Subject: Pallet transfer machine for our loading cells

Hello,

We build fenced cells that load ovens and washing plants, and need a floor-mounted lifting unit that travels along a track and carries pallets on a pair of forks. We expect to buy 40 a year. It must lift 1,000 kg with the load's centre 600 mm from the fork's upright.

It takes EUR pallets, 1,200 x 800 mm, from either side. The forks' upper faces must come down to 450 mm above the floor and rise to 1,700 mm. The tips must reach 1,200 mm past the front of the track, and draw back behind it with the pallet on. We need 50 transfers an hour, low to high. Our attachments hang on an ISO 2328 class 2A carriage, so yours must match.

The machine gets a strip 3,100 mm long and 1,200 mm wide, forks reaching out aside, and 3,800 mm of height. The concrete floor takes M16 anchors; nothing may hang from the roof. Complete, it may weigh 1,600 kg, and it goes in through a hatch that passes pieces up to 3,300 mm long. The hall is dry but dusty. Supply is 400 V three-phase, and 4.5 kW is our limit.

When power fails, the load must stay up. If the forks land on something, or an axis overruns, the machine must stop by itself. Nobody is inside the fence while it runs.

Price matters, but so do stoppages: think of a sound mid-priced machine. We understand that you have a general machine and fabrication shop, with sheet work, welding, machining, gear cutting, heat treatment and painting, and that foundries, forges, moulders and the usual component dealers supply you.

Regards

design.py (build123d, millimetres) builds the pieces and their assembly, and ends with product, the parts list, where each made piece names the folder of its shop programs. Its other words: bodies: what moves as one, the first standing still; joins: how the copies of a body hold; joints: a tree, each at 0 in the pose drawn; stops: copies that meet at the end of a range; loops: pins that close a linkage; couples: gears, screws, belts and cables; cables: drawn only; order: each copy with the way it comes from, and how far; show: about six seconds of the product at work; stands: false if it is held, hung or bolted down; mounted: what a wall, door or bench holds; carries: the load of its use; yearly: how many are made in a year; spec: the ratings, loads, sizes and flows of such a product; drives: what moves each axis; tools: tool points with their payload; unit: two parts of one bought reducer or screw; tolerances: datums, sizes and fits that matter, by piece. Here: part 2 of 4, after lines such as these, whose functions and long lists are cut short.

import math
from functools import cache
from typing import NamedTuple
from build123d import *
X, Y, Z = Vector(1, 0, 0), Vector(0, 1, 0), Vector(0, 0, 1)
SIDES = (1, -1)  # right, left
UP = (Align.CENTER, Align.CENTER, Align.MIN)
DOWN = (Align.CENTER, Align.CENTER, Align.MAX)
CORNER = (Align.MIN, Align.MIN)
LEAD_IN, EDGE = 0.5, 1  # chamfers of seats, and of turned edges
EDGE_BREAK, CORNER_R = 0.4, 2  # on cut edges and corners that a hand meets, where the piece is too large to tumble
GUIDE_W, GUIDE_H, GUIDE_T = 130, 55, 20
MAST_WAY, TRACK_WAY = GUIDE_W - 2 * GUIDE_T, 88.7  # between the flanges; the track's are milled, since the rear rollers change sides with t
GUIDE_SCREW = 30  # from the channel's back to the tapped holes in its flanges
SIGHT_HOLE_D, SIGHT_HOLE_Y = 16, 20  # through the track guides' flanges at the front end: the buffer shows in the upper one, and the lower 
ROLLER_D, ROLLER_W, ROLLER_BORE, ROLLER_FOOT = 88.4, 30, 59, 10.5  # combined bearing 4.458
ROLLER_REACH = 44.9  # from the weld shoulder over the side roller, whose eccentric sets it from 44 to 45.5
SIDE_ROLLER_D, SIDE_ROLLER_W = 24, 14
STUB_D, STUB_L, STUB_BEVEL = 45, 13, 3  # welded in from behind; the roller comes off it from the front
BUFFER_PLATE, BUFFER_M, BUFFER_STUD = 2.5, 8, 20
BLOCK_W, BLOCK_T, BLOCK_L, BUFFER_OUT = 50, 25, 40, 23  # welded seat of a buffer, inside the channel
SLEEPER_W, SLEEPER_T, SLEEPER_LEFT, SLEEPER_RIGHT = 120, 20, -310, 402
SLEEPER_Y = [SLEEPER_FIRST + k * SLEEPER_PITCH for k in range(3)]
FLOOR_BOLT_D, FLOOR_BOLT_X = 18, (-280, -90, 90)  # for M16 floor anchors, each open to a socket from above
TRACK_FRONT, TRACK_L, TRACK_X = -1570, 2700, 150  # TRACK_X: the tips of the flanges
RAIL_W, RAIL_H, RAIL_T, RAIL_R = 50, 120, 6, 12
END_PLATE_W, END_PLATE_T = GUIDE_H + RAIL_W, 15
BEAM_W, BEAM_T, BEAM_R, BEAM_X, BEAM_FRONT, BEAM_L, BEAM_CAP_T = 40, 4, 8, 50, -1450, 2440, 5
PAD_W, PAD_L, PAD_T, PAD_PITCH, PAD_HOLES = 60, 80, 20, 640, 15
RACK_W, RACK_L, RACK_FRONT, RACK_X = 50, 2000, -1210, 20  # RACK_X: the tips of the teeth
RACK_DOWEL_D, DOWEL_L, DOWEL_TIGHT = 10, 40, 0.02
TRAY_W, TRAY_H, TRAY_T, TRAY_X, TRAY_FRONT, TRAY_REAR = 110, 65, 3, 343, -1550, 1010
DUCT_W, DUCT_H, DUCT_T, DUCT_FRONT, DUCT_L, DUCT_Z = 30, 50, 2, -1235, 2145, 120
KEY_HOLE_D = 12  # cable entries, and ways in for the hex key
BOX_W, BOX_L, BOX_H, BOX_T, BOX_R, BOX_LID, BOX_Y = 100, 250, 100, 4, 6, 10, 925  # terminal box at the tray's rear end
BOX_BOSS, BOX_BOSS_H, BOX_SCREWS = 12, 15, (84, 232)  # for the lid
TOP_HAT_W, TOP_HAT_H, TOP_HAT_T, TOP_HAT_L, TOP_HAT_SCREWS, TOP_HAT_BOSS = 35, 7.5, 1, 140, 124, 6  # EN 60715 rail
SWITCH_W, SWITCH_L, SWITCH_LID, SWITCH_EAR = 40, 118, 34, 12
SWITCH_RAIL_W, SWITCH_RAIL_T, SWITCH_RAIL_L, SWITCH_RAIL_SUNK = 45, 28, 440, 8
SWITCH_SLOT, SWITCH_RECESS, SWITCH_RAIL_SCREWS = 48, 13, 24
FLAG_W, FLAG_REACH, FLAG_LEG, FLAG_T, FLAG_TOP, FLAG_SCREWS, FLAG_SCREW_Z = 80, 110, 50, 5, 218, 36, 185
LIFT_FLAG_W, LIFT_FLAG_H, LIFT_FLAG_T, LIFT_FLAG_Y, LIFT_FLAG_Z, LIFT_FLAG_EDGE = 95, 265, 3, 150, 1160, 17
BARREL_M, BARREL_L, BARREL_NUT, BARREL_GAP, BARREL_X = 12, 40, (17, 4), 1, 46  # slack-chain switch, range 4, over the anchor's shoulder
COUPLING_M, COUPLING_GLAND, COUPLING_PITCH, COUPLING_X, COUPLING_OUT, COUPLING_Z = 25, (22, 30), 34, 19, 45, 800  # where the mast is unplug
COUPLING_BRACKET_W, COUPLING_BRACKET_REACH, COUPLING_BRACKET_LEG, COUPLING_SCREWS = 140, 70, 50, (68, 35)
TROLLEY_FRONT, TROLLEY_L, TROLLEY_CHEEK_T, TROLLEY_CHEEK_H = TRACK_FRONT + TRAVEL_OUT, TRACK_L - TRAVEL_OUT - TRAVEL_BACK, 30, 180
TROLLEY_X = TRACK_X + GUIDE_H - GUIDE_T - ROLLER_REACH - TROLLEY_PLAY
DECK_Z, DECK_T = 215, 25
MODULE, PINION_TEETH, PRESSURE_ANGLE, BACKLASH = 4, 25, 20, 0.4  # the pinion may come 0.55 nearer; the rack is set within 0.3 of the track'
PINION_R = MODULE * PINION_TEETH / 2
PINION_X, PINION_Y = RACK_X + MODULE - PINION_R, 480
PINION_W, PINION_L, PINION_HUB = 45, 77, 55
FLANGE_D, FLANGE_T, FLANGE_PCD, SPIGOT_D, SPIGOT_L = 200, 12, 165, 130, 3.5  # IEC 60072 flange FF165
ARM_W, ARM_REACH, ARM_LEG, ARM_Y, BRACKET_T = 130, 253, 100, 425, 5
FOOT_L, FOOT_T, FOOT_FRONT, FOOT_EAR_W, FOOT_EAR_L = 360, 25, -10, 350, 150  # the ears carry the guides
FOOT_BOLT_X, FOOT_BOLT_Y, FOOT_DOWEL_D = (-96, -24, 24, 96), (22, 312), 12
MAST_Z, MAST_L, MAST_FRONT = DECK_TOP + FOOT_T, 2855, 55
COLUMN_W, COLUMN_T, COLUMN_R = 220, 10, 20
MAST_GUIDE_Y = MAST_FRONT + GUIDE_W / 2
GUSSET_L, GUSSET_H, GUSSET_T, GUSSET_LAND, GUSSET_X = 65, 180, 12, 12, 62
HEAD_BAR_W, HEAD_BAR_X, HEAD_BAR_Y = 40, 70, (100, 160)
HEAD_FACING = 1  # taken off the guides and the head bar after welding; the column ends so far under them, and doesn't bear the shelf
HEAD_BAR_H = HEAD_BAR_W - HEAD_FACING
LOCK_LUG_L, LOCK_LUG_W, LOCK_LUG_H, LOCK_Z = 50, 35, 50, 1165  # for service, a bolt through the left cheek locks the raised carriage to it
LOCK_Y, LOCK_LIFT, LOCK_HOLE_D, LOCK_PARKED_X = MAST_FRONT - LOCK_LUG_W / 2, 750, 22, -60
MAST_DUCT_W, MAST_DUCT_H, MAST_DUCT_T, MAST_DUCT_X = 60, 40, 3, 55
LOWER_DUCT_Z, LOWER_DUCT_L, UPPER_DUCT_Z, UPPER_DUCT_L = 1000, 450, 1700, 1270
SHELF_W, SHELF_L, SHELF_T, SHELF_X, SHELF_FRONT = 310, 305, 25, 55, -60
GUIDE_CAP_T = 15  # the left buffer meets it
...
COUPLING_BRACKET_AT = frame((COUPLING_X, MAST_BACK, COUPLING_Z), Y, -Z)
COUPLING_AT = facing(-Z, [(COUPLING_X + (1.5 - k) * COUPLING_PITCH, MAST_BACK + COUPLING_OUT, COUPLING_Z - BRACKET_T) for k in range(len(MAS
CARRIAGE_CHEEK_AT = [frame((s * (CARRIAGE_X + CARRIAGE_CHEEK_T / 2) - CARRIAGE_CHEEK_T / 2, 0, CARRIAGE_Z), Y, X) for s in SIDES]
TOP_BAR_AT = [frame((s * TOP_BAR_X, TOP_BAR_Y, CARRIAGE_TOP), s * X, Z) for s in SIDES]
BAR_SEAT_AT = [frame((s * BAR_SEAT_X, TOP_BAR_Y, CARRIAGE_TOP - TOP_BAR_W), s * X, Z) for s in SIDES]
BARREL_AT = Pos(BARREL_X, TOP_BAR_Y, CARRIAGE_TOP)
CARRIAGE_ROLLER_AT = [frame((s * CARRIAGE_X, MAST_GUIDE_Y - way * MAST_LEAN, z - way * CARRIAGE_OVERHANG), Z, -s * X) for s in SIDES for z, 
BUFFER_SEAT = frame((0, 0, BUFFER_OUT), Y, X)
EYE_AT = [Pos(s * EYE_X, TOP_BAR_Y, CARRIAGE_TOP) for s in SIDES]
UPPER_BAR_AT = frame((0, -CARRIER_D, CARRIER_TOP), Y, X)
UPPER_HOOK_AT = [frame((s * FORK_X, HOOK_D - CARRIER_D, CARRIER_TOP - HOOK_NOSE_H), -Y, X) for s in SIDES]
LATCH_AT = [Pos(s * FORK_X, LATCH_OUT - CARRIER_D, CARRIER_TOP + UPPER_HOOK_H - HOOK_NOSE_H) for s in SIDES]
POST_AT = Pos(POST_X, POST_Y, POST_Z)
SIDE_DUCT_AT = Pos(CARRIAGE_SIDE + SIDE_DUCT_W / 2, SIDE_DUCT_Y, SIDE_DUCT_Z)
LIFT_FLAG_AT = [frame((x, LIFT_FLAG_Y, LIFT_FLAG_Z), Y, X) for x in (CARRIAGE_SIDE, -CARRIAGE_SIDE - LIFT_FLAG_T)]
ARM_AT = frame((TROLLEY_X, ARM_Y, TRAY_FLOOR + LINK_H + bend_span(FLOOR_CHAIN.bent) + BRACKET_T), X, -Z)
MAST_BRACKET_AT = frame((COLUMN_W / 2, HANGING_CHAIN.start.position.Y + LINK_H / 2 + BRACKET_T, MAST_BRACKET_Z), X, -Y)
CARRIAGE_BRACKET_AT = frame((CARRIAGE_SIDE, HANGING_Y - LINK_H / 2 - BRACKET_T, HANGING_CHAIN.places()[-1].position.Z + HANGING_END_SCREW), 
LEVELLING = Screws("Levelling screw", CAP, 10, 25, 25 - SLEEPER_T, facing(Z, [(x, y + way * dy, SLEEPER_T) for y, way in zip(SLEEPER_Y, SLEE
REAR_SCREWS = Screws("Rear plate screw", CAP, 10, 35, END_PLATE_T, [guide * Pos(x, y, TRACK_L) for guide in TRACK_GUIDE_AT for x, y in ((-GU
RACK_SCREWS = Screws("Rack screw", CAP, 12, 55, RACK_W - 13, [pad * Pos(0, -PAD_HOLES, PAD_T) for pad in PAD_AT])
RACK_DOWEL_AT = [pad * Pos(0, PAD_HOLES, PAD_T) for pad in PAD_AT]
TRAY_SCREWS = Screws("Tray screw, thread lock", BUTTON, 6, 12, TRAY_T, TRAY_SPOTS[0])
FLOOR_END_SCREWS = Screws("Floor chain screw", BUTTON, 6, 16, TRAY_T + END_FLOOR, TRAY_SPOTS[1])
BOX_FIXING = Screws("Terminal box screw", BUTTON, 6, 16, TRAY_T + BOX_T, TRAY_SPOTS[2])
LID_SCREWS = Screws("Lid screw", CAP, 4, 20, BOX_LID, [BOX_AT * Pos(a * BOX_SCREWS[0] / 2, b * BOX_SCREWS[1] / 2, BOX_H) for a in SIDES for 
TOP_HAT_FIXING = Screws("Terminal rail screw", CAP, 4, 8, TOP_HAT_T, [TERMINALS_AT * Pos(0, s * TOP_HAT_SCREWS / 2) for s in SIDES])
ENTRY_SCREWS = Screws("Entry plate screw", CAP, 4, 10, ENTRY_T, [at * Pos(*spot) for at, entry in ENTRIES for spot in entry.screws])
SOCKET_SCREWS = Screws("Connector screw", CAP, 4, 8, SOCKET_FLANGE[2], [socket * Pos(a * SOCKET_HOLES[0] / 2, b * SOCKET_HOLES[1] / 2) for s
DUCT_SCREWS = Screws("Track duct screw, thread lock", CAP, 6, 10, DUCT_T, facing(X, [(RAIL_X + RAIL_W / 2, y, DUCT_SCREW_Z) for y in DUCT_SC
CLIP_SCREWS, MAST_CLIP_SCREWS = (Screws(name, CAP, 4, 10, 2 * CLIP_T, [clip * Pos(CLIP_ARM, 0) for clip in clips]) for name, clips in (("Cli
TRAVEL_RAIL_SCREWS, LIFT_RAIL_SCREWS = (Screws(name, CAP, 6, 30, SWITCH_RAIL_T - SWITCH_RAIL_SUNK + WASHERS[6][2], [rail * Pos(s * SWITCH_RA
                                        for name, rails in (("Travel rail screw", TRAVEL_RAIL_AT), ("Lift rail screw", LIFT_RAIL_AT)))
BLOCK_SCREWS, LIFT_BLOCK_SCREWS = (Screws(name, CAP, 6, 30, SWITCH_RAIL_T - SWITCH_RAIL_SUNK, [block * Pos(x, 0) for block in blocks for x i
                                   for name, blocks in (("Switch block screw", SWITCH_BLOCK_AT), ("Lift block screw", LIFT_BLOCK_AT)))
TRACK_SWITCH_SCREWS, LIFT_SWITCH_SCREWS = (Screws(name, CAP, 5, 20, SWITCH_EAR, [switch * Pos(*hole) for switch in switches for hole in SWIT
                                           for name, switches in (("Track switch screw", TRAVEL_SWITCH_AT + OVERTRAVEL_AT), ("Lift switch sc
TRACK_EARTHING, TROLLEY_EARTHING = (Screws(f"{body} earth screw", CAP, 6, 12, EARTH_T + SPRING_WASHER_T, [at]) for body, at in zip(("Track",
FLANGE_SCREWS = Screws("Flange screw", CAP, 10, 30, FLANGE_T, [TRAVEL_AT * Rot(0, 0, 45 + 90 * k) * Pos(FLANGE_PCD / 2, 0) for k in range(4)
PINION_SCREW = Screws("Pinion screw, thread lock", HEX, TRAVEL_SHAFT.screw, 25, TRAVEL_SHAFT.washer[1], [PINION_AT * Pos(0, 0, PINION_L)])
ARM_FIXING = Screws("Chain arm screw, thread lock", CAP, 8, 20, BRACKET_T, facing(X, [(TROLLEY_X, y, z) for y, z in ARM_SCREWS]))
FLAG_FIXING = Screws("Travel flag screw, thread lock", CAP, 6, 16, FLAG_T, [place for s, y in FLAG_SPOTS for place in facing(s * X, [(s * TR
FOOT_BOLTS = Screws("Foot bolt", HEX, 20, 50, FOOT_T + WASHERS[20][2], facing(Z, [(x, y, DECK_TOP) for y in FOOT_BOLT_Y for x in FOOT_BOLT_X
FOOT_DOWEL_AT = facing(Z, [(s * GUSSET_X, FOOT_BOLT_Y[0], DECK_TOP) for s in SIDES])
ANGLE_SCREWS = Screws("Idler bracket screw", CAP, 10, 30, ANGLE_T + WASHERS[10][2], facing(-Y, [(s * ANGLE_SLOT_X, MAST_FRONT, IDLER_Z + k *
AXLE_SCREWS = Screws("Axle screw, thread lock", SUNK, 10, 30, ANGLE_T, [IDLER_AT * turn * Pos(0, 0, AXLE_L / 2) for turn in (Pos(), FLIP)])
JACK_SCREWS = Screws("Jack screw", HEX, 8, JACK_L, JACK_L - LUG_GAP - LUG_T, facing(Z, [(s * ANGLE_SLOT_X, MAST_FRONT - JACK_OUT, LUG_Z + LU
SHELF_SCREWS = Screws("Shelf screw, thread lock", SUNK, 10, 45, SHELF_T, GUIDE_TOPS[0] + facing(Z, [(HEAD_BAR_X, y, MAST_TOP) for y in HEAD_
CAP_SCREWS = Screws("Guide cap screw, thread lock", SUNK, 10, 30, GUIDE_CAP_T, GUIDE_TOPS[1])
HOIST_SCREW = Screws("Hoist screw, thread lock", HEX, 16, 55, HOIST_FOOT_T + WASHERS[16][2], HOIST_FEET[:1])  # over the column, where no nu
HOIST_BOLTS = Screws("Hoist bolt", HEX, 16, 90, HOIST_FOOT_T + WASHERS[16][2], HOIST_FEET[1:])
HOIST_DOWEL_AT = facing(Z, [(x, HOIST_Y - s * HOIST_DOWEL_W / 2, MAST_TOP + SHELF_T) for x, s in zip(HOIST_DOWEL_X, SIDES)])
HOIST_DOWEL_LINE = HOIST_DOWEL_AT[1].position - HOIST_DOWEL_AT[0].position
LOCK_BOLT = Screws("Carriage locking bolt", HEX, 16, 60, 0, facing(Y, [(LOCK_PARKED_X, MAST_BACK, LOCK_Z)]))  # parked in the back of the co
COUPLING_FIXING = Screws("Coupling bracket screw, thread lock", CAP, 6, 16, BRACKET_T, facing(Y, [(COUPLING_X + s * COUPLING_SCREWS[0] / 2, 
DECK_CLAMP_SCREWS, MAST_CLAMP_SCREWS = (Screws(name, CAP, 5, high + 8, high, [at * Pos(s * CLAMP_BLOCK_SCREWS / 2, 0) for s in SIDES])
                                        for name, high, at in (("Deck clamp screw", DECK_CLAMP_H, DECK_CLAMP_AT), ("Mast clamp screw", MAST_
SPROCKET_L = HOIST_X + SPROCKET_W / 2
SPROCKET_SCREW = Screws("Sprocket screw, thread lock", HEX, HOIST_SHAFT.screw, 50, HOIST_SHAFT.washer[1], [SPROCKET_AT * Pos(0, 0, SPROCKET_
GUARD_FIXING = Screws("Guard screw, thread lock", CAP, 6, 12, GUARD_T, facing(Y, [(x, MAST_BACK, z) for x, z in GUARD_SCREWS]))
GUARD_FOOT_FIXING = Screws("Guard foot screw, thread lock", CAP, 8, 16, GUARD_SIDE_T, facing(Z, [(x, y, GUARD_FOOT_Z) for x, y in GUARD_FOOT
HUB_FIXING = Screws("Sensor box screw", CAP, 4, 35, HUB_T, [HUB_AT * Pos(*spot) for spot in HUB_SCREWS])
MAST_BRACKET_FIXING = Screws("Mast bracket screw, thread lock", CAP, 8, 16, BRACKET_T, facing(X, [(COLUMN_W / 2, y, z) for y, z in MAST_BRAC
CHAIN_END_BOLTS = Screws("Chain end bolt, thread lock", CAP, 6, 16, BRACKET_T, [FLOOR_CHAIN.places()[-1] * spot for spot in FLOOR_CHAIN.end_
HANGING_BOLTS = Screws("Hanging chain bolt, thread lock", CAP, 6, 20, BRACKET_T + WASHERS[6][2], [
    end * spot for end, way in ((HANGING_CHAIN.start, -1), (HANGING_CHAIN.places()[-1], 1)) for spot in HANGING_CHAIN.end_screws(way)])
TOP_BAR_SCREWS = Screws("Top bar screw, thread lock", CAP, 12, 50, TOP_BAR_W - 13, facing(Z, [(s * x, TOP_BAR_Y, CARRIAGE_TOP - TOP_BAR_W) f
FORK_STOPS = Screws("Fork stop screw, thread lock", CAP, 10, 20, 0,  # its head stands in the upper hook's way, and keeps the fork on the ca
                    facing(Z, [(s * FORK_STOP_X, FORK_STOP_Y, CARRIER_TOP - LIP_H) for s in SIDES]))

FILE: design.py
SENSOR_FIXING = Screws("Pallet sensor screw", CAP, 4, 50, SENSOR_D, facing(Y, [(POST_X + POST_W / 5, POST_Y + POST_D / 2, SENSOR_Z + s * SENSOR_SCREWS / 2) for s in SIDES]))
SIDE_DUCT_SCREWS = Screws("Side duct screw, thread lock", CAP, 6, 10, DUCT_T, facing(X, [(CARRIAGE_SIDE, SIDE_DUCT_Y, z) for z in SIDE_DUCT_SCREW_Z]))
CARRIAGE_BRACKET_FIXING = Screws("Carriage bracket screw, thread lock", CAP, 8, 16, BRACKET_T, facing(X, [(CARRIAGE_SIDE, y, CARRIAGE_BRACKET_AT.position.Z + z) for y, z in CARRIAGE_BRACKET_SCREWS]))
LIFT_FLAG_FIXING = Screws("Lift flag screw, thread lock", CAP, 6, 12, LIFT_FLAG_T, [place for s in SIDES for place in facing(s * X, [
    (s * CARRIAGE_SIDE, LIFT_FLAG_Y + LIFT_FLAG_EDGE, LIFT_FLAG_Z + z) for z in (2 * LIFT_FLAG_EDGE, LIFT_FLAG_H - 2 * LIFT_FLAG_EDGE)])])

SCREWS = [LEVELLING, REAR_SCREWS, RACK_SCREWS, TRAY_SCREWS, FLOOR_END_SCREWS, BOX_FIXING, LID_SCREWS, TOP_HAT_FIXING, ENTRY_SCREWS, SOCKET_SCREWS, DUCT_SCREWS, CLIP_SCREWS,
          MAST_CLIP_SCREWS, LIFT_BLOCK_SCREWS, LOCK_BOLT, COUPLING_FIXING, DECK_CLAMP_SCREWS, MAST_CLAMP_SCREWS,
          TRAVEL_RAIL_SCREWS, LIFT_RAIL_SCREWS, BLOCK_SCREWS, TRACK_SWITCH_SCREWS, LIFT_SWITCH_SCREWS, TRACK_EARTHING,
          TROLLEY_EARTHING, FLANGE_SCREWS, PINION_SCREW, ARM_FIXING, FLAG_FIXING, FOOT_BOLTS, ANGLE_SCREWS, AXLE_SCREWS, JACK_SCREWS,
          SHELF_SCREWS, CAP_SCREWS, HOIST_SCREW, HOIST_BOLTS, SPROCKET_SCREW, GUARD_FIXING, GUARD_FOOT_FIXING, HUB_FIXING, MAST_BRACKET_FIXING,
          CHAIN_END_BOLTS, HANGING_BOLTS, TOP_BAR_SCREWS, FORK_STOPS, SENSOR_FIXING, SIDE_DUCT_SCREWS, CARRIAGE_BRACKET_FIXING, LIFT_FLAG_FIXING]


def dowelled(places, d, above=0, below=0, tight=True):
    """Dowel holes through the piece above or below the joint; `tight` ones are reamed a little under size."""
    return Holes([place * Pos(0, 0, above) for place in places], d - DOWEL_TIGHT * tight, above + below, "reamed")


# ================================================================ The holes of each piece, in its own coordinates
SLEEPER_HOLES = own(SLEEPER_AT[1], Holes(facing(Z, [(x, SLEEPER_Y[1], SLEEPER_T) for x in FLOOR_BOLT_X]), FLOOR_BOLT_D, SLEEPER_T),
                    LEVELLING.only(2, 3).tapped(SLEEPER_T), FLOOR_END_SCREWS.tapped(SLEEPER_T))
TRACK_GUIDE_HOLES = own(TRACK_GUIDE_AT[0], REAR_SCREWS.only(0, 1, 2).blind())
SIGHT_HOLES = Holes([frame((s * GUIDE_W / 2, GUIDE_SCREW, SIGHT_HOLE_Y), Z, s * X) for s in SIDES], SIGHT_HOLE_D, (GUIDE_W - TRACK_WAY) / 2)
NEAR_RAIL_HOLES = own(RAIL_AT[0], TRAVEL_RAIL_SCREWS.tapped(RAIL_T), DUCT_SCREWS.tapped(RAIL_T), TRACK_EARTHING.tapped(RAIL_T))
FAR_RAIL_HOLES = own(RAIL_AT[1], BLOCK_SCREWS.tapped(RAIL_T), CLIP_SCREWS.tapped(RAIL_T))
REAR_PLATE_HOLES = own(REAR_PLATE_AT[0], REAR_SCREWS.only(0, 1, 2).clear())
PAD_DRILLING = own(PAD_AT[0], RACK_SCREWS.only(0).tapped(PAD_T), dowelled(RACK_DOWEL_AT[:1], RACK_DOWEL_D, below=PAD_T))
RACK_HOLES = own(RACK_AT, RACK_SCREWS.clear(RACK_W), RACK_SCREWS.counterbore(RACK_W), dowelled(RACK_DOWEL_AT, RACK_DOWEL_D, above=RACK_W, tight=False))
TRAY_HOLES = own(TRAY_AT, *[screws.clear(TRAY_T) for screws in (TRAY_SCREWS, FLOOR_END_SCREWS, BOX_FIXING)])
BOX_THREADS = own(BOX_AT, LID_SCREWS.tapped(BOX_BOSS_H - 3), TOP_HAT_FIXING.tapped(TOP_HAT_BOSS + 2), ENTRY_SCREWS.tapped(BOX_T + 2), SOCKET_SCREWS.tapped(BOX_T + 2))
DUCT_HOLES = own(DUCT_AT, Holes(DUCT_SCREWS.out(DUCT_W) + GROMMET_AT, KEY_HOLE_D, DUCT_T), DUCT_SCREWS.clear())
SWITCH_RAIL_HOLES = own(TRAVEL_RAIL_AT[0], TRACK_SWITCH_SCREWS.only(0, 1, 2, 3).blind())
SWITCH_BLOCK_HOLES = own(SWITCH_BLOCK_AT[0], TRACK_SWITCH_SCREWS.only(8, 9).blind(), BLOCK_SCREWS.only(0, 1).clear(SWITCH_RAIL_T), BLOCK_SCREWS.only(0, 1).counterbore(SWITCH_RAIL_T))

RIGHT_TROLLEY_HOLES = own(TROLLEY_CHEEK_AT[0], Holes(TROLLEY_ROLLER_AT[:2], STUB_D, TROLLEY_CHEEK_T, "seat"), ARM_FIXING.blind(), FLAG_FIXING.only(0, 1, 2, 3).blind())
LEFT_TROLLEY_HOLES = own(TROLLEY_CHEEK_AT[1], Holes(TROLLEY_ROLLER_AT[2:], STUB_D, TROLLEY_CHEEK_T, "seat"), FLAG_FIXING.only(4, 5).blind())
DECK_HOLES = own(DECK_AT, Holes([TRAVEL_AT], SPIGOT_D, DECK_T, "seat"), FLANGE_SCREWS.tapped(DECK_T), FOOT_BOLTS.tapped(DECK_T), TROLLEY_EARTHING.blind(),
                 DECK_CLAMP_SCREWS.blind(), dowelled(FOOT_DOWEL_AT, FOOT_DOWEL_D, below=DECK_T))
BLOCK_HOLES = [Holes([BUFFER_SEAT], BUFFER_M, BLOCK_T, "tapped")]
ARM_HOLES = own(ARM_AT, ARM_FIXING.clear(), CHAIN_END_BOLTS.clear())
FLAG_HOLES = own(FLAG_AT[0], FLAG_FIXING.only(0, 1).clear())

FOOT_HOLES = own(FOOT_AT, FOOT_BOLTS.clear(FOOT_T), dowelled(FOOT_DOWEL_AT, FOOT_DOWEL_D, above=FOOT_T))
COLUMN_HOLES = own(COLUMN_AT, *[screws.tapped(COLUMN_T) for screws in (ANGLE_SCREWS, LIFT_RAIL_SCREWS, LIFT_BLOCK_SCREWS, MAST_BRACKET_FIXING, GUARD_FIXING, HUB_FIXING,
                                                                      COUPLING_FIXING, MAST_CLAMP_SCREWS, MAST_CLIP_SCREWS, LOCK_BOLT)])
LOCK_LUG_HOLES = [Holes([Pos()], LOCK_BOLT.m, LOCK_LUG_L, "tapped")]
COUPLING_HOLES = own(COUPLING_BRACKET_AT, COUPLING_FIXING.clear(), Holes(COUPLING_AT, COUPLING_M, BRACKET_T, "fine"))
MAST_GUIDE_HOLES = own(MAST_GUIDE_AT[0], SHELF_SCREWS.only(0, 1).blind())
HEAD_BAR_HOLES = own(HEAD_BAR_AT, SHELF_SCREWS.only(2, 3).blind())
LUG_HOLES = own(LUG_AT[0], JACK_SCREWS.only(0).tapped(LUG_T))
ANGLE_HOLES = own(ANGLE_AT[0], AXLE_SCREWS.only(0).clear())
AXLE_HOLES = own(IDLER_AT, AXLE_SCREWS.blind())
SHELF_HOLES = own(SHELF_AT, SHELF_SCREWS.clear(), HOIST_SCREW.tapped(SHELF_T), Holes(HOIST_BOLTS.at, CLEARANCE[16], SHELF_T),
                  Holes(HOIST_DOWEL_AT[:1], SHELF_PILOT_D, SHELF_T, "reamed"))
SHELF_SLOT_AT = SHELF_AT.inverse() * frame(HOIST_DOWEL_AT[1].position, HOIST_DOWEL_LINE, Z)
GUIDE_CAP_HOLES = own(GUIDE_CAP_AT, CAP_SCREWS.clear(), GUARD_FOOT_FIXING.tapped(GUIDE_CAP_T))
GUARD_JIG = Holes(facing(-X, [(-GUARD_W / 2, GUARD_FRONT + (GUARD_L + s * GUARD_JIG_PITCH) / 2, GUARD_TOP - GUARD_JIG_DOWN) for s in SIDES]), CLEARANCE[6], GUARD_SIDE_T + GUARD_T)
GUARD_HOLES = own(GUARD_AT, GUARD_JIG)
GUARD_SIDE_HOLES = own(GUARD_SIDE_AT, GUARD_FOOT_FIXING.clear(), GUARD_JIG)
MAST_BRACKET_HOLES = own(MAST_BRACKET_AT, MAST_BRACKET_FIXING.clear())

RIGHT_CARRIAGE_HOLES = own(CARRIAGE_CHEEK_AT[0], Holes(CARRIAGE_ROLLER_AT[:2], STUB_D, CARRIAGE_CHEEK_T, "seat"),
                           *[screws.tapped(CARRIAGE_CHEEK_T) for screws in (SIDE_DUCT_SCREWS, CARRIAGE_BRACKET_FIXING, LIFT_FLAG_FIXING.only(0, 1))])
LEFT_CARRIAGE_HOLES = own(CARRIAGE_CHEEK_AT[1], Holes(CARRIAGE_ROLLER_AT[2:], STUB_D, CARRIAGE_CHEEK_T, "seat"), LIFT_FLAG_FIXING.only(2, 3).tapped(CARRIAGE_CHEEK_T),
                          Holes(facing(-X, [(-CARRIAGE_SIDE, LOCK_Y, LOCK_Z - LOCK_LIFT)]), LOCK_HOLE_D, CARRIAGE_CHEEK_T, "sunk", LOCK_HOLE_D + 2 * LEAD_IN))
TOP_BAR_HOLES = own(TOP_BAR_AT[0], TOP_BAR_SCREWS.only(0, 1).clear(TOP_BAR_W), TOP_BAR_SCREWS.only(0, 1).counterbore(TOP_BAR_W),
                    Holes(EYE_AT[:1], EYE_M, TOP_BAR_W, "tapped"), Holes([BARREL_AT], BARREL_M, TOP_BAR_NOSE, "fine"))
BAR_SEAT_HOLES = own(BAR_SEAT_AT[0], TOP_BAR_SCREWS.only(0, 1).blind())
ANCHOR_HOLES = [Holes(facing(X, [(ANCHOR_W / 2, 0, z) for z in ANCHOR_PINS]), ANCHOR_BORE, ANCHOR_W)]
UPPER_BAR_HOLES = own(UPPER_BAR_AT, FORK_STOPS.blind())
POST_HOLES = own(POST_AT, SENSOR_FIXING.tapped(POST_T))
SIDE_DUCT_HOLES = own(SIDE_DUCT_AT, Holes(SIDE_DUCT_SCREWS.out(SIDE_DUCT_W), KEY_HOLE_D, DUCT_T), SIDE_DUCT_SCREWS.clear())
CARRIAGE_BRACKET_HOLES = own(CARRIAGE_BRACKET_AT, CARRIAGE_BRACKET_FIXING.clear())
LIFT_FLAG_HOLES = own(LIFT_FLAG_AT[0], LIFT_FLAG_FIXING.only(0, 1).clear())


# ================================================================ Features that many pieces share
def drill(*groups):
    """Cuts groups of holes into the part that is being built."""
    for holes in groups:
        r = holes.d / 2
        with Locations(*holes.at):
            Cylinder(r, holes.depth, align=DOWN, mode=Mode.SUBTRACT)
            if holes.kind in ("blind", "pointed"):
                core, depth = holes.drilled
                Cylinder(core / 2, depth, align=DOWN, mode=Mode.SUBTRACT)
                with Locations((0, 0, -depth)):
                    Cone(0, core / 2, core / 2 / math.tan(math.radians(59)), align=DOWN, mode=Mode.SUBTRACT)
            mouth = {"sunk": holes.head / 2 - r, "reamed": LEAD_IN, "seat": LEAD_IN}.get(holes.kind)
            if mouth:
                Cone(r, r + mouth, mouth, align=DOWN, mode=Mode.SUBTRACT)


def rims(piece, axis=Axis.Z):
    """The edges round both faces of a plate, or round both ends of a bar."""
    levels = piece.edges().group_by(axis)
    return levels[0] + levels[-1]


def tube_section(w, h, wall, radius):
    with BuildSketch() as section:
        RectangleRounded(w, h, radius)
        RectangleRounded(w - 2 * wall, h - 2 * wall, radius - wall, mode=Mode.SUBTRACT)
    return section.sketch


def guide_section(way):
    with BuildSketch() as section:
        Rectangle(GUIDE_W, GUIDE_H, align=(Align.CENTER, Align.MIN))
        with Locations((0, GUIDE_T)):
            Rectangle(way, GUIDE_H, align=(Align.CENTER, Align.MIN), mode=Mode.SUBTRACT)
    return section.sketch


def bent_section(plane, base, leg, t):
    """Sheet bent square at an inner radius of its thickness. The outer corner is the plane's origin; the base runs along x."""
    with BuildSketch(plane) as section:
        Polygon((0, 0), (base, 0), (base, t), (t, t), (t, leg), (0, leg), align=None)
        fillet(section.vertices().sort_by_distance((0, 0, 0))[0], 2 * t)
        fillet(section.vertices().sort_by_distance((t, t, 0))[0], t)
    return section.sketch

def lip_section(depth, height, lip, lip_height):
    """A bar with an ISO 2328 lip on its upper edge. The origin is the lip's square corner."""
    root = lip + lip_height * math.tan(math.radians(LIP_ANGLE))
    with BuildSketch() as section:
        Polygon((0, 0), (0, -height), (depth, -height), (depth, -lip_height), (root, -lip_height), (lip, 0), align=None)
    return section.sketch


def keyed_bore(shaft, length):
    """Cuts a hub's bore and keyway, from z = 0 up."""
    Cylinder(shaft.d / 2, length, align=UP, mode=Mode.SUBTRACT)
    for end in (FLIP, Pos(0, 0, length)):
        with Locations(end):
            Cone(shaft.d / 2, shaft.d / 2 + EDGE, EDGE, align=DOWN, mode=Mode.SUBTRACT)
    Box(shaft.keyway_top, shaft.key[0], length, align=(Align.MIN, Align.CENTER, Align.MIN), mode=Mode.SUBTRACT)


def polar(radius, degrees):
    return Vector(radius, 0).rotate(Axis.Z, degrees)


# ================================================================ Track
def make_sleeper():
    with BuildPart() as sleeper:
        with BuildSketch(Plane.YZ.offset(SLEEPER_LEFT)):
            Rectangle(SLEEPER_W, SLEEPER_T)
        extrude(amount=SLEEPER_RIGHT - SLEEPER_LEFT)
        chamfer(rims(sleeper, Axis.X), EDGE_BREAK)
        drill(*SLEEPER_HOLES)
    return sleeper.part


def make_track_guide():
    with BuildPart() as guide:
        extrude(guide_section(TRACK_WAY), amount=TRACK_L)
        drill(*TRACK_GUIDE_HOLES, SIGHT_HOLES)
    return guide.part


def make_near_rail_tube():
    with BuildPart() as rail:
        extrude(tube_section(RAIL_W, RAIL_H, RAIL_T, RAIL_R), amount=TRACK_L)
        drill(*NEAR_RAIL_HOLES)
    return rail.part


def make_far_rail_tube():
    with BuildPart() as rail:
        extrude(tube_section(RAIL_W, RAIL_H, RAIL_T, RAIL_R), amount=TRACK_L)
        drill(*FAR_RAIL_HOLES)
    return rail.part


def make_front_plate():
    with BuildPart() as plate:
        with BuildSketch():
            Rectangle(END_PLATE_W, GUIDE_W)
        extrude(amount=END_PLATE_T)
    return plate.part


def make_rear_plate():
    with BuildPart() as plate:
        with BuildSketch():
            Rectangle(END_PLATE_W, GUIDE_W)
        extrude(amount=END_PLATE_T)
        drill(*REAR_PLATE_HOLES)
    return plate.part


def make_rack_beam():
    with BuildPart() as beam:
        extrude(tube_section(BEAM_W, RAIL_H, BEAM_T, BEAM_R), amount=BEAM_L)
        chamfer(beam.edges().group_by(Axis.Z)[-1], EDGE_BREAK)
    return beam.part


def make_beam_cap():
    with BuildPart() as cap:
        with BuildSketch():
            RectangleRounded(BEAM_W, RAIL_H, BEAM_R)
        extrude(amount=BEAM_CAP_T)
    return cap.part


def make_rack_pad():
    with BuildPart() as pad:
        Box(PAD_W, PAD_L, PAD_T, align=UP)
        drill(*PAD_DRILLING)
    return pad.part


RACK_PITCH = math.pi * MODULE
RACK_GAPS = [y for k in range(-200, 200) if RACK_PITCH / 2 < (y := PINION_Y - RACK_FRONT + k * RACK_PITCH) < RACK_L - RACK_PITCH / 2]


def make_rack():
    slope = MODULE * math.tan(math.radians(PRESSURE_ANGLE))
    mouth, floor = RACK_PITCH / 4 + slope, RACK_PITCH / 4 - 1.25 * slope
    with BuildPart() as rack:
        with BuildSketch():
            Rectangle(RACK_W, RACK_L, align=CORNER)
            with Locations(*[(0, y) for y in RACK_GAPS]):  # one gap faces the pinion
                Polygon((0, -mouth), (2.25 * MODULE, -floor), (2.25 * MODULE, floor), (0, mouth), align=None, mode=Mode.SUBTRACT)
        extrude(amount=RACK_W)
        drill(*RACK_HOLES)
    return rack.part


def tray_as_bent():
    with BuildPart() as tray:
        extrude(bent_section(Plane.XZ.shift_origin((-TRAY_W / 2, 0, 0)), TRAY_W / 2, TRAY_H, TRAY_T), amount=TRAY_REAR - TRAY_FRONT, dir=Y)
        mirror(about=Plane.YZ)
        drill(*TRAY_HOLES)
    return tray.part


def make_tray():
    with BuildPart() as tray:
        add(tray_as_bent())
        chamfer(tray.edges().filter_by(Axis.Y).group_by(Axis.Z)[-1] + rims(tray, Axis.Y), EDGE_BREAK)
    return tray.part


def make_track_duct():
    with BuildPart() as duct:
        extrude(tube_section(DUCT_W, DUCT_H, DUCT_T, 2 * DUCT_T), amount=DUCT_L)
        chamfer(rims(duct), EDGE_BREAK)
        drill(*DUCT_HOLES)
    return duct.part


def make_switch_rail():
    with BuildPart() as rail:
        Box(SWITCH_RAIL_L, SWITCH_RAIL_W, SWITCH_RAIL_T, align=UP)
        for width, depth in ((SWITCH_RECESS, SWITCH_RAIL_SUNK), (CLEARANCE[6], SWITCH_RAIL_T)):
            with BuildSketch(Plane.XY.offset(SWITCH_RAIL_T)):
                SlotCenterToCenter(SWITCH_SLOT, width)  # sets where the axis stops
            extrude(amount=-depth, mode=Mode.SUBTRACT)
        drill(*SWITCH_RAIL_HOLES)
    return rail.part


def make_switch_block():
    with BuildPart() as block:
        Box(SWITCH_L, SWITCH_RAIL_W, SWITCH_RAIL_T, align=(Align.MIN, Align.CENTER, Align.MIN))
        drill(*SWITCH_BLOCK_HOLES)
    return block.part


# ================================================================ Trolley
def make_deck():
    with BuildPart() as deck:
        with BuildSketch():
            Rectangle(2 * TROLLEY_X, TROLLEY_L, align=(Align.CENTER, Align.MIN))
        extrude(amount=DECK_T)
        chamfer(deck.edges().group_by(Axis.Z)[-1], EDGE_BREAK)
        drill(*DECK_HOLES)
    return deck.part


def trolley_cheek(holes):
    with BuildPart() as cheek:
        with BuildSketch():
            Rectangle(TROLLEY_L, TROLLEY_CHEEK_H, align=CORNER)
        extrude(amount=TROLLEY_CHEEK_T)
        chamfer(rims(cheek), EDGE_BREAK)
        drill(*holes)
    return cheek.part


def make_right_trolley_cheek():
    return trolley_cheek(RIGHT_TROLLEY_HOLES)


def make_left_trolley_cheek():
    return trolley_cheek(LEFT_TROLLEY_HOLES)


def make_buffer_block():
    with BuildPart() as block:
        Box(BLOCK_T, BLOCK_W, BLOCK_L, align=(Align.MAX, Align.CENTER, Align.MIN))
        drill(*BLOCK_HOLES)
    return block.part


def pinion_tooth():
    """One involute tooth about the x axis."""
    base, root, tip = PINION_R * math.cos(math.radians(PRESSURE_ANGLE)), PINION_R - 1.25 * MODULE, PINION_R + MODULE

    def involute(radius):
        angle = math.acos(base / radius)
        return math.degrees(math.tan(angle) - angle)

    half = math.degrees((RACK_PITCH / 2 - BACKLASH) / 2 / PINION_R) + involute(PINION_R)
    flank = [polar(radius, half - involute(radius)) for radius in (base + (tip - base) * (k / 6) ** 2 for k in range(7))]
    with BuildSketch() as tooth:
        with BuildLine():
            foot = polar(root, half + 1.5)
            Polyline((root - 1, 0), polar(root - 1, half + 1.5), foot)
            RadiusArc(foot, flank[0], -0.6 * MODULE)  # root fillet
            Spline(*flank)
            RadiusArc(flank[-1], (tip, 0), tip)
            mirror(about=Plane.XZ)
        make_face()
    return tooth.sketch


def make_pinion():
    tooth = pinion_tooth()
    with BuildPart() as pinion:
        Cylinder(PINION_HUB / 2, PINION_L, align=UP)
        with BuildSketch(Plane.XY.offset(PINION_L - PINION_W)):
            Circle(PINION_R - 1.25 * MODULE)
            with PolarLocations(0, PINION_TEETH):
                add(tooth)
        extrude(amount=PINION_W)
        keyed_bore(TRAVEL_SHAFT, PINION_L)
    return pinion.part


def end_washer(shaft):
    d, t = shaft.washer
    with BuildPart() as washer:
        Cylinder(d / 2, t, align=UP)
        chamfer(washer.edges().group_by(Axis.Z)[-1], EDGE)
        Hole(CLEARANCE[shaft.screw] / 2)
    return washer.part


def make_pinion_washer():
    return end_washer(TRAVEL_SHAFT)


def make_chain_arm():
    with BuildPart() as arm:
        extrude(bent_section(Plane.XZ, ARM_REACH, ARM_LEG, BRACKET_T), amount=ARM_W / 2, both=True)
        drill(*ARM_HOLES)
    return arm.part


def make_travel_flag():
    with BuildPart() as flag:
        extrude(bent_section(Plane.XZ, FLAG_REACH, FLAG_LEG, FLAG_T), amount=FLAG_W / 2, both=True)
        drill(*FLAG_HOLES)
    return flag.part


# ================================================================ Mast
def make_foot_plate():
    with BuildPart() as foot:
        with BuildSketch():
            Rectangle(2 * TROLLEY_X, FOOT_L, align=(Align.CENTER, Align.MIN))
            with Locations((0, MAST_GUIDE_Y - FOOT_FRONT)):
                Rectangle(FOOT_EAR_W, FOOT_EAR_L)
        extrude(amount=FOOT_T)
        chamfer(rims(foot), EDGE_BREAK)
        drill(*FOOT_HOLES)
    return foot.part


def make_column():
    with BuildPart() as column:
        extrude(tube_section(COLUMN_W, COLUMN_W, COLUMN_T, COLUMN_R), amount=MAST_L - HEAD_FACING)
        chamfer(column.edges().group_by(Axis.Z)[-1], EDGE_BREAK)
        with BuildSketch(Plane.XZ.offset(COLUMN_W / 2)):
            with Locations((0, IDLER_Z - MAST_Z)):
                RectangleRounded(WINDOW_W, WINDOW_H, WINDOW_R)  # the idler stands in it
        extrude(amount=-COLUMN_T, mode=Mode.SUBTRACT)
        drill(*COLUMN_HOLES)
    return column.part


def make_mast_guide():
    with BuildPart() as guide:
        extrude(guide_section(MAST_WAY), amount=MAST_L)
        drill(*MAST_GUIDE_HOLES)
    return guide.part


def make_gusset():
    with BuildPart() as gusset:
        with BuildSketch():
            Polygon((0, 0), (GUSSET_L, 0), (GUSSET_L, GUSSET_LAND), (GUSSET_LAND, GUSSET_H), (0, GUSSET_H), align=None)
        extrude(amount=GUSSET_T)
    return gusset.part


def make_head_bar():
    with BuildPart() as bar:
        Box(HEAD_BAR_W, HEAD_BAR_H, COLUMN_W - 2 * COLUMN_T, align=UP)
        drill(*HEAD_BAR_HOLES)
    return bar.part


def make_tension_lug():
    with BuildPart() as lug:
        Box(LUG_W, LUG_T, LUG_L, align=UP)
        drill(*LUG_HOLES)
    return lug.part


def make_locking_lug():
    with BuildPart() as lug:
        Box(LOCK_LUG_W, LOCK_LUG_H, LOCK_LUG_L, align=DOWN)
        drill(*LOCK_LUG_HOLES)
    return lug.part


def make_coupling_bracket():
    with BuildPart() as bracket:
        extrude(bent_section(Plane.XZ, COUPLING_BRACKET_REACH, COUPLING_BRACKET_LEG, BRACKET_T), amount=COUPLING_BRACKET_W / 2, both=True)
        drill(*COUPLING_HOLES)
    return bracket.part


def mast_duct(length):
    with BuildPart() as duct:
        extrude(tube_section(MAST_DUCT_W, MAST_DUCT_H, MAST_DUCT_T, 2 * MAST_DUCT_T), amount=length)
        chamfer(rims(duct), EDGE_BREAK)
    return duct.part


def make_lower_mast_duct():
    return mast_duct(LOWER_DUCT_L)


def make_upper_mast_duct():
    return mast_duct(UPPER_DUCT_L)


def make_head_shelf():
    with BuildPart() as shelf:
        with BuildSketch():
            RectangleRounded(SHELF_W, SHELF_L, CORNER_R, align=CORNER)
        extrude(amount=SHELF_T)
        chamfer(rims(shelf), EDGE_BREAK)
        with BuildSketch(Plane(SHELF_SLOT_AT)):
            SlotCenterToCenter(SHELF_SLOT, SHELF_SLOT_W)
        extrude(amount=-SHELF_SLOT_DEPTH, mode=Mode.SUBTRACT)
        chamfer(shelf.edges(Select.LAST).group_by(Axis.Z)[-1], EDGE_BREAK)
        drill(*SHELF_HOLES)
    return shelf.part


def make_guide_cap():
    with BuildPart() as cap:
        with BuildSketch():
            Rectangle(GUIDE_H, GUIDE_W + 2 * GUIDE_CAP_T)
        extrude(amount=GUIDE_CAP_T)
        drill(*GUIDE_CAP_HOLES)
    return cap.part


def chain_guard_as_bent():
    """A band bent from sheet: front, top with a lap for the side, and a long rear leg that steadies it on the column."""
    edge = GUARD_SIDE_T - GUARD_W / 2
    with BuildPart() as guard:
        for corner, way, leg in ((0, Y, GUARD_H), (GUARD_L, -Y, GUARD_LEG)):
            across = Plane((edge, corner, 0), x_dir=way, z_dir=way.cross(-Z))
            extrude(bent_section(across, GUARD_L / 2, leg, GUARD_T), amount=GUARD_W / 2 - edge, dir=X)
        with Locations((edge, GUARD_L / 2)):
            Box(6 * GUARD_T, GUARD_LAP_L + 2 * GUARD_T, GUARD_T, align=DOWN, mode=Mode.SUBTRACT)  # leaves a bend relief at each end of the lap
        extrude(bent_section(Plane((edge, GUARD_L / 2, 0), x_dir=X, z_dir=Y), 3 * GUARD_T, GUARD_LAP_H, GUARD_T), amount=GUARD_LAP_L / 2, both=True)
        with BuildSketch(Plane.XZ.offset(-GUARD_L)):
            with Locations(*[(x, z - GUARD_TOP) for x, z in GUARD_SCREWS]):
                SlotCenterToCenter(GUARD_SLOT, CLEARANCE[6], rotation=90)
        extrude(amount=GUARD_T, mode=Mode.SUBTRACT)
        drill(*GUARD_HOLES)
    return guard.part


def make_chain_guard():
    with BuildPart() as guard:
        add(chain_guard_as_bent())
        lap = guard.faces().group_by(Axis.X)[0].sort_by(SortBy.AREA)[-1]
        leg_ends = guard.edges().filter_by(Axis.X).filter_by(lambda edge: edge.center().Z < 1 - GUARD_H)
        chamfer(rims(guard, Axis.X) - lap.edges() + leg_ends, EDGE_BREAK)
    return guard.part


def guard_side_as_bent():
    """Closes the guard on the left, and carries it by a foot on the guide cap."""
    with BuildPart() as side:
        extrude(bent_section(Plane.XZ, GUARD_STEM, GUARD_FOOT_L, GUARD_SIDE_T), amount=GUARD_FOOT_W / 2, both=True)
        with BuildSketch() as outline:
            with Locations((GUARD_STEM, GUARD_FRONT - MAST_GUIDE_Y)):
                Rectangle(GUARD_H, GUARD_L, align=CORNER)
            fillet(outline.vertices().group_by(Axis.X)[-1], 2 * GUARD_T)
        extrude(amount=GUARD_SIDE_T)
        drill(*GUARD_SIDE_HOLES)
    return side.part


def make_guard_side():
    with BuildPart() as side:
        add(guard_side_as_bent())
        flats = side.faces().sort_by(SortBy.AREA)[-4:]
        outlines = [edge for flat in flats for edge in flat.outer_wire().edges()]
        chamfer([edge for edge in outlines if edge.center().length > GUARD_STEM], EDGE_BREAK)  # all but the bend's
    return side.part


def sprocket_gap_points():
    """Half of a tooth gap about the x axis: the root, the end of the roller's seat, and the flank's end on the tip circle."""
    roller, normal, tip = polar(SPROCKET_R, 0), polar(1, 180 - SEAT_ANGLE / 2), SPROCKET_D / 2
    centre = roller + normal * (SEAT_R + FLANK_R)  # of the flank
    swing = math.degrees(math.acos((centre.length ** 2 + tip ** 2 - FLANK_R ** 2) / (2 * centre.length * tip)))
    return polar(SPROCKET_R - SEAT_R, 0), roller + normal * SEAT_R, (centre.normalized() * tip).rotate(Axis.Z, -swing)


def sprocket_rim(middle):
    """The turned outline of both rows of teeth as (radius, z), from the lower face to the upper."""
    tip, points = SPROCKET_D / 2, []
    for row in (middle - (SPROCKET_W - TOOTH_W) / 2, middle + (SPROCKET_W - TOOTH_W) / 2):
        low, high = row - TOOTH_W / 2, row + TOOTH_W / 2
        points += [(SPROCKET_WAIST / 2, low), (tip - TOOTH_LEAD_H, low), (tip, low + TOOTH_LEAD), (tip, high - TOOTH_LEAD), (tip - TOOTH_LEAD_H, high), (SPROCKET_WAIST / 2, high)]
    return points[1:-1]


def sprocket_gaps():
    root, seat, tip = sprocket_gap_points()
    with BuildSketch() as gap:
        with BuildLine():
            RadiusArc(root, seat, SEAT_R)
            RadiusArc(seat, tip, -FLANK_R)
            Polyline(tip, (SPROCKET_D / 2 + 5, tip.Y), (SPROCKET_D / 2 + 5, 0))
            mirror(about=Plane.XZ)
        make_face()
    with BuildSketch() as gaps:
        with PolarLocations(0, SPROCKET_TEETH):
            add(gap.sketch)
    return gaps.sketch


def make_drive_sprocket():
    hub = SPROCKET_L - SPROCKET_W
    with BuildPart() as sprocket:
        with BuildSketch(Plane.XZ):
            Polygon((0, 0), (SPROCKET_HUB / 2 - EDGE, 0), (SPROCKET_HUB / 2, EDGE), (SPROCKET_HUB / 2, hub), *sprocket_rim(HOIST_X), (0, SPROCKET_L), align=None)
        revolve(axis=Axis.Z)
        extrude(sprocket_gaps(), amount=SPROCKET_L, dir=Z, mode=Mode.SUBTRACT)
        keyed_bore(HOIST_SHAFT, SPROCKET_L)
    return sprocket.part


def make_sprocket_washer():
    return end_washer(HOIST_SHAFT)


def make_idler_sprocket():
    with BuildPart() as idler:
        with BuildSketch(Plane.XZ):
            Polygon((IDLER_SHOULDER / 2, -SPROCKET_W / 2), *sprocket_rim(0), (IDLER_SHOULDER / 2, SPROCKET_W / 2), align=None)
        revolve(axis=Axis.Z)
        extrude(sprocket_gaps(), amount=SPROCKET_W, both=True, mode=Mode.SUBTRACT)
        drill(Holes([turn * Pos(0, 0, SPROCKET_W / 2) for turn in (Pos(), FLIP)], BEARING_SEAT, BEARING_W, "seat"))
    return idler.part


def make_idler_axle():
    with BuildPart() as axle:
        Cylinder(AXLE_SEAT / 2, AXLE_L)
        chamfer(axle.edges().filter_by(GeomType.CIRCLE), EDGE)
        Cylinder(AXLE_COLLAR / 2, SPROCKET_W - 2 * BEARING_W)
        drill(*AXLE_HOLES)
    return axle.part


def make_idler_spacer():
    with BuildPart() as spacer:
        Cylinder(AXLE_COLLAR / 2, SPACER_L, align=UP)
        Hole(SPACER_BORE / 2)
    return spacer.part


def make_idler_bracket():
    with BuildPart() as bracket:
        with BuildSketch():
            Rectangle(ANGLE_FACE, ANGLE_T, align=CORNER)
            Rectangle(ANGLE_T, ANGLE_LEG, align=CORNER)
        extrude(amount=ANGLE_L / 2, both=True)
        with BuildSketch(Plane.XZ):
            with Locations(*[(ANGLE_SLOT_X - AXLE_L / 2, s * ANGLE_SLOT_Z) for s in SIDES]):
                SlotOverall(ANGLE_SLOT, CLEARANCE[10], rotation=90)  # takes up the chain's slack
        extrude(amount=-ANGLE_T, mode=Mode.SUBTRACT)
        drill(*ANGLE_HOLES)
    return bracket.part


def chain_bracket(width, reach, leg, slot, holes):
    with BuildPart() as bracket:
        extrude(bent_section(Plane.XZ, reach, leg, BRACKET_T), amount=width / 2, both=True)
        with BuildSketch():
            with Locations((slot[0], 0)):
                SlotOverall(slot[1], CLEARANCE[HANGING_BOLTS.m])
        extrude(amount=BRACKET_T, mode=Mode.SUBTRACT)
        drill(*holes)
    return bracket.part


def make_mast_bracket():
    return chain_bracket(MAST_BRACKET_W, MAST_BRACKET_REACH, MAST_BRACKET_LEG, MAST_BRACKET_SLOT, MAST_BRACKET_HOLES)


# ================================================================ Carriage and forks
def carriage_cheek(holes, outside):
    with BuildPart() as cheek:
        with BuildSketch() as outline:
            Rectangle(CARRIAGE_D, CARRIAGE_H, align=CORNER)
            fillet(outline.vertices().group_by(Axis.X)[-1], CORNER_R)
            with Locations((MAST_GUIDE_Y, CARRIAGE_H)):
                Rectangle(BLOCK_W, TAB_H, align=(Align.CENTER, Align.MIN))  # carries the upper buffer
        extrude(amount=CARRIAGE_CHEEK_T)
        chamfer(rims(cheek) - cheek.edges().group_by(Axis.X)[0], EDGE_BREAK)
        fillet(cheek.edges().filter_by(Axis.Y).group_by(Axis.X)[0].sort_by(Axis((0, 0, 0), outside))[-1], CARRIAGE_R)  # the carriage's front corner
        drill(*holes, holes[0].from_behind())  # the seats are chamfered on both faces
    return cheek.part


def make_right_carriage_cheek():
    return carriage_cheek(RIGHT_CARRIAGE_HOLES, Z)


def make_left_carriage_cheek():
    return carriage_cheek(LEFT_CARRIAGE_HOLES, -Z)


def make_carriage_plate():
    with BuildPart() as plate:
        with BuildSketch():
            Rectangle(2 * CARRIAGE_X, CARRIAGE_H, align=(Align.CENTER, Align.MIN))
        extrude(amount=CARRIAGE_PLATE_T)
        chamfer(plate.edges().filter_by(Axis.X), EDGE_BREAK)
    return plate.part


def make_top_bar():
    """Its nose rests on a shoulder of the anchor. Unscrewed, it lets the anchor rise out of the lowered carriage, where both ends of the chain can be reached."""
    with BuildPart() as bar:
        Box(TOP_BAR_L, TOP_BAR_W, TOP_BAR_W, align=(Align.MIN, Align.CENTER, Align.MAX))
        with Locations((0, 0, -TOP_BAR_NOSE)):
            Box(BAR_SEAT_X - TOP_BAR_X, TOP_BAR_W, TOP_BAR_W, align=(Align.MIN, Align.CENTER, Align.MAX), mode=Mode.SUBTRACT)
        drill(*TOP_BAR_HOLES)
    return bar.part


def make_top_bar_seat():
    with BuildPart() as seat:
        Box(CARRIAGE_X - BAR_SEAT_X, TOP_BAR_W, TOP_BAR_W, align=(Align.MIN, Align.CENTER, Align.MAX))
        drill(*BAR_SEAT_HOLES)
    return seat.part


def make_chain_anchor():
    """A long inner link with two shoulders. A connecting link pins the chain's lower end to it; the loaded upper end is riveted, since no clip passes between the top bars.

    The carriage only rests on the shoulders. If the forks land on something, the anchor runs on alone, which opens the slack-chain switch and spares the idler.
    """
    with BuildPart() as anchor:
        with BuildSketch(Plane.XZ) as outline:
            with Locations((0, ANCHOR_TOP)):
                Rectangle(ANCHOR_W, ANCHOR_H, align=(Align.CENTER, Align.MAX))
            Rectangle(ANCHOR_L, ANCHOR_SHOULDER, align=(Align.CENTER, Align.MAX))
            fillet([v for v in outline.vertices() if abs(v.X) < ANCHOR_L / 2 - 1 and ANCHOR_BOTTOM + 1 < v.Y < ANCHOR_TOP - 1], ANCHOR_ROOT_R)
            with Locations((0, ANCHOR_TOP), (0, ANCHOR_BOTTOM)):
                SlotOverall(2 * ANCHOR_SLIT_L, ANCHOR_SLIT, rotation=90, mode=Mode.SUBTRACT)  # for the end links' middle plates
        extrude(amount=ANCHOR_T / 2, both=True)
        drill(*ANCHOR_HOLES)
    return anchor.part


def make_lower_carrier_bar():
    with BuildPart() as bar:
        extrude(lip_section(CARRIER_D, CARRIER_BAR_H, LIP_W, LIP_H), amount=CARRIER_L / 2, both=True)
        chamfer(rims(bar), EDGE_BREAK)
    return bar.part


def make_upper_carrier_bar():
    with BuildPart() as bar:
        extrude(lip_section(CARRIER_D, CARRIER_BAR_H, LIP_W, LIP_H), amount=CARRIER_L / 2, both=True)
        chamfer(rims(bar), EDGE_BREAK)
        with Locations(*[(0, 0, s * x) for s in SIDES for x in NOTCH_X]):
            Box(CARRIER_D, LIP_H, NOTCH_W, align=(Align.MIN, Align.MAX, Align.CENTER), mode=Mode.SUBTRACT)
        drill(*UPPER_BAR_HOLES)
    return bar.part


def make_conduit():
    with BuildPart() as conduit:
        extrude(tube_section(CONDUIT_W, CONDUIT_W, CONDUIT_T, 2 * CONDUIT_T), amount=CARRIER_L)
        chamfer(rims(conduit), EDGE_BREAK)
    return conduit.part


def make_sensor_post():
    with BuildPart() as post:
        extrude(tube_section(POST_W, POST_D, POST_T, 2 * POST_T), amount=POST_L)
        chamfer(rims(post), EDGE_BREAK)
        drill(*POST_HOLES)
    return post.part


def make_side_duct():
    with BuildPart() as duct:
        extrude(tube_section(SIDE_DUCT_W, SIDE_DUCT_W, DUCT_T, 2 * DUCT_T), amount=SIDE_DUCT_L)
        chamfer(rims(duct), EDGE_BREAK)
        drill(*SIDE_DUCT_HOLES)
    return duct.part


def make_carriage_bracket():
    return chain_bracket(CARRIAGE_BRACKET_W, CARRIAGE_BRACKET_REACH, CARRIAGE_BRACKET_LEG, CARRIAGE_BRACKET_SLOT, CARRIAGE_BRACKET_HOLES)


def make_lift_flag():
    with BuildPart() as flag:
        with BuildSketch():
            RectangleRounded(LIFT_FLAG_W, LIFT_FLAG_H, 2 * LIFT_FLAG_T, align=CORNER)
        extrude(amount=LIFT_FLAG_T)
        drill(*LIFT_FLAG_HOLES)
    return flag.part


# ================================================================ Bought: forks to ISO 2328 class 2A, forged, tempered and proof-tested with their hooks
def fork_side():
    """The fork seen from the side, with the heel's corner at the origin and the blade along x."""
    tip = FORK_T + FORK_L
    with BuildSketch() as side:
        Polygon((0, 0), (tip - FORK_TAPER, 0), (tip, FORK_T - FORK_TIP), (tip, FORK_T), (FORK_T, FORK_T), (FORK_T, FORK_H), (0, FORK_H), align=None)
        for corner, radius in (((0, 0), HEEL_R), ((FORK_T, FORK_T), THROAT_R), ((FORK_T, FORK_H), 10)):
            fillet(side.vertices().sort_by_distance(corner)[0], radius)
    return side.sketch


def make_fork():
    with BuildPart() as fork:
        extrude(fork_side(), amount=FORK_W / 2, both=True)
        with BuildSketch(Plane.XZ) as plan:
            Rectangle(FORK_T + FORK_L, FORK_W, align=(Align.MIN, Align.CENTER))
            fillet(plan.vertices().group_by(Axis.X)[-1], FORK_NOSE_R)
        extrude(amount=-FORK_H, mode=Mode.INTERSECT)
    return fork.part


def make_upper_hook():
    with BuildPart() as hook:
        extrude(lip_section(HOOK_D, UPPER_HOOK_H, HOOK_NOSE, HOOK_NOSE_H), amount=HOOK_W / 2, both=True)
        drill(*own(UPPER_HOOK_AT[0], Holes(LATCH_AT[:1], LATCH_D + 0.2, UPPER_HOOK_H)))
    return hook.part


def make_lower_hook():
    with BuildPart() as hook:
        extrude(lip_section(HOOK_D, LOWER_HOOK_H, HOOK_NOSE, HOOK_NOSE_H), amount=HOOK_W / 2, both=True)
    return hook.part


def make_fork_latch():
    """The pin stands in a notch of the carrier, 1 off its floor. Its spring lies inside the hook."""
    with BuildPart() as latch:
        Cylinder(LATCH_D / 2, UPPER_HOOK_H, align=DOWN)
        chamfer(latch.edges().group_by(Axis.Z)[0], 2)
        with BuildSketch(Plane.XZ):
            with Locations((0, LATCH_LEVER[2] / 2)):
                RectangleRounded(LATCH_LEVER[0], LATCH_LEVER[2], 4)
        extrude(amount=LATCH_LEVER[1] / 2 - 1, both=True)
    return latch.part

# ================================================================ Bought: fasteners
def hexagon(across_flats, height, z=0, mode=Mode.ADD):
    with BuildSketch(Plane.XY.offset(z)) as flats:
        RegularPolygon(across_flats / 2, 6, major_radius=False)
    extrude(flats.sketch, amount=height, mode=mode)


@cache
def make_screw(standard, m, length):
    across, high, key = HEADS[standard][m]
    with BuildPart() as screw:
        Cylinder(m / 2, length, align=DOWN)
        chamfer(screw.edges().group_by(Axis.Z)[0], 0.6)
        if standard == HEX:
            hexagon(across, high)
        elif standard == SUNK:
            Cone(m / 2, across / 2, high, align=DOWN)
            hexagon(key, -0.6 * high, mode=Mode.SUBTRACT)
        else:
            Cylinder(across / 2, high, align=UP)
            fillet(screw.edges().group_by(Axis.Z)[-1], high * (0.8 if standard == BUTTON else 0.1))
            hexagon(key, -0.55 * high, high, Mode.SUBTRACT)
    return screw.part


def make_nut(m):
    with BuildPart() as nut:
        hexagon(*NUTS[m])
        Hole(m / 2)
    return nut.part


def make_lock_nut(m):
    flats, high, collar, overall = LOCK_NUTS[m]
    with BuildPart() as nut:
        Cylinder(collar / 2, overall, align=UP)
        fillet(nut.edges().group_by(Axis.Z)[-1], 1.7)
        hexagon(flats, high)
        Hole(m / 2)
    return nut.part


def make_washer(m):
    bore, d, t = WASHERS[m]
    with BuildPart() as washer:
        Cylinder(d / 2, t, align=UP)
        Hole(bore / 2)
    return washer.part


def make_spring_washer():
    with BuildPart() as washer:
        Cylinder(SPRING_WASHER_D / 2, SPRING_WASHER_T, align=UP)
        Hole(SPRING_WASHER_D / 2 - SPRING_WASHER_B)
        with Locations(Location((SPRING_WASHER_D / 2, 0, SPRING_WASHER_T / 2), (30, 0, 0))):
            Box(SPRING_WASHER_D / 2, 0.4, 4 * SPRING_WASHER_T, mode=Mode.SUBTRACT)  # the slanting split
    return washer.part


def make_dowel(d):
    with BuildPart() as dowel:
        Cylinder(d / 2, DOWEL_L, align=UP)
        chamfer(dowel.edges().filter_by(GeomType.CIRCLE), d / 10)
    return dowel.part


def key_outline(shaft):
    width, _, length = shaft.key
    with BuildSketch(Plane.YZ.offset(shaft.d / 2 - shaft.seat)) as outline:
        with Locations((0, shaft.length / 2)):
            SlotOverall(length, width, rotation=90)
    return outline.sketch


def make_key(shaft):
    with BuildPart() as key:
        extrude(key_outline(shaft), amount=shaft.key[1])
    return key.part


def make_eye_bolt():
    wire = (EYE_OUTER - EYE_INNER) / 2
    with BuildPart() as bolt:
        Cylinder(EYE_M / 2, EYE_L, align=DOWN)
        Cylinder(EYE_COLLAR / 2, 6, align=UP)
        with Locations((0, 0, 6)):
            Cone(EYE_COLLAR / 2 - 0.4, wire / 4, 8, align=UP)
        with Locations(Location((0, 0, EYE_H - EYE_OUTER / 2), (90, 0, 0))):
            Torus((EYE_OUTER - wire) / 2, wire / 2)
    return bolt.part


# ================================================================ Bought: rollers, bearings, buffers, chains
def make_roller_stub():
    with BuildPart() as stub:
        Cylinder(STUB_D / 2 - 0.01, STUB_L, align=DOWN)
        chamfer(stub.edges().group_by(Axis.Z)[0], STUB_BEVEL)
        Cylinder(ROLLER_BORE / 2, ROLLER_FOOT + ROLLER_W, align=UP)
        with Locations((0, 0, ROLLER_REACH - SIDE_ROLLER_D / 2)):
            Cylinder(SIDE_ROLLER_D / 2, SIDE_ROLLER_W, rotation=(90, 0, 0))
    return stub.part


def make_roller_ring():
    with BuildPart() as ring:
        with Locations((0, 0, ROLLER_FOOT)):
            Cylinder(ROLLER_D / 2, ROLLER_W, align=UP)
        fillet(ring.edges().filter_by(GeomType.CIRCLE), 3)
        Hole(ROLLER_BORE / 2 + 0.03)
    return ring.part


def make_bearing_ring(bore, d):
    with BuildPart() as ring:
        Cylinder(d / 2, BEARING_W, align=UP)
        Hole(bore / 2)
    return ring.part


def make_buffer_stud(size):
    with BuildPart() as stud:
        Cylinder(size[0] / 2, BUFFER_PLATE, align=UP)
        Cylinder(BUFFER_M / 2, BUFFER_STUD, align=DOWN)
    return stud.part


def make_buffer(size):
    with BuildPart() as buffer:
        with Locations((0, 0, BUFFER_PLATE)):
            Cylinder(size[0] / 2, size[1] - BUFFER_PLATE, align=UP)
        fillet(buffer.edges().group_by(Axis.Z)[-1], 3)
    return buffer.part


def chain_plate():
    with BuildSketch() as plate:
        SlotCenterToCenter(CHAIN_PITCH, CHAIN_H)
        with Locations(*[(0, s * (CHAIN_WAIST + CHAIN_PITCH) / 2) for s in SIDES]):
            Circle(CHAIN_PITCH / 2, mode=Mode.SUBTRACT)
    return plate.sketch
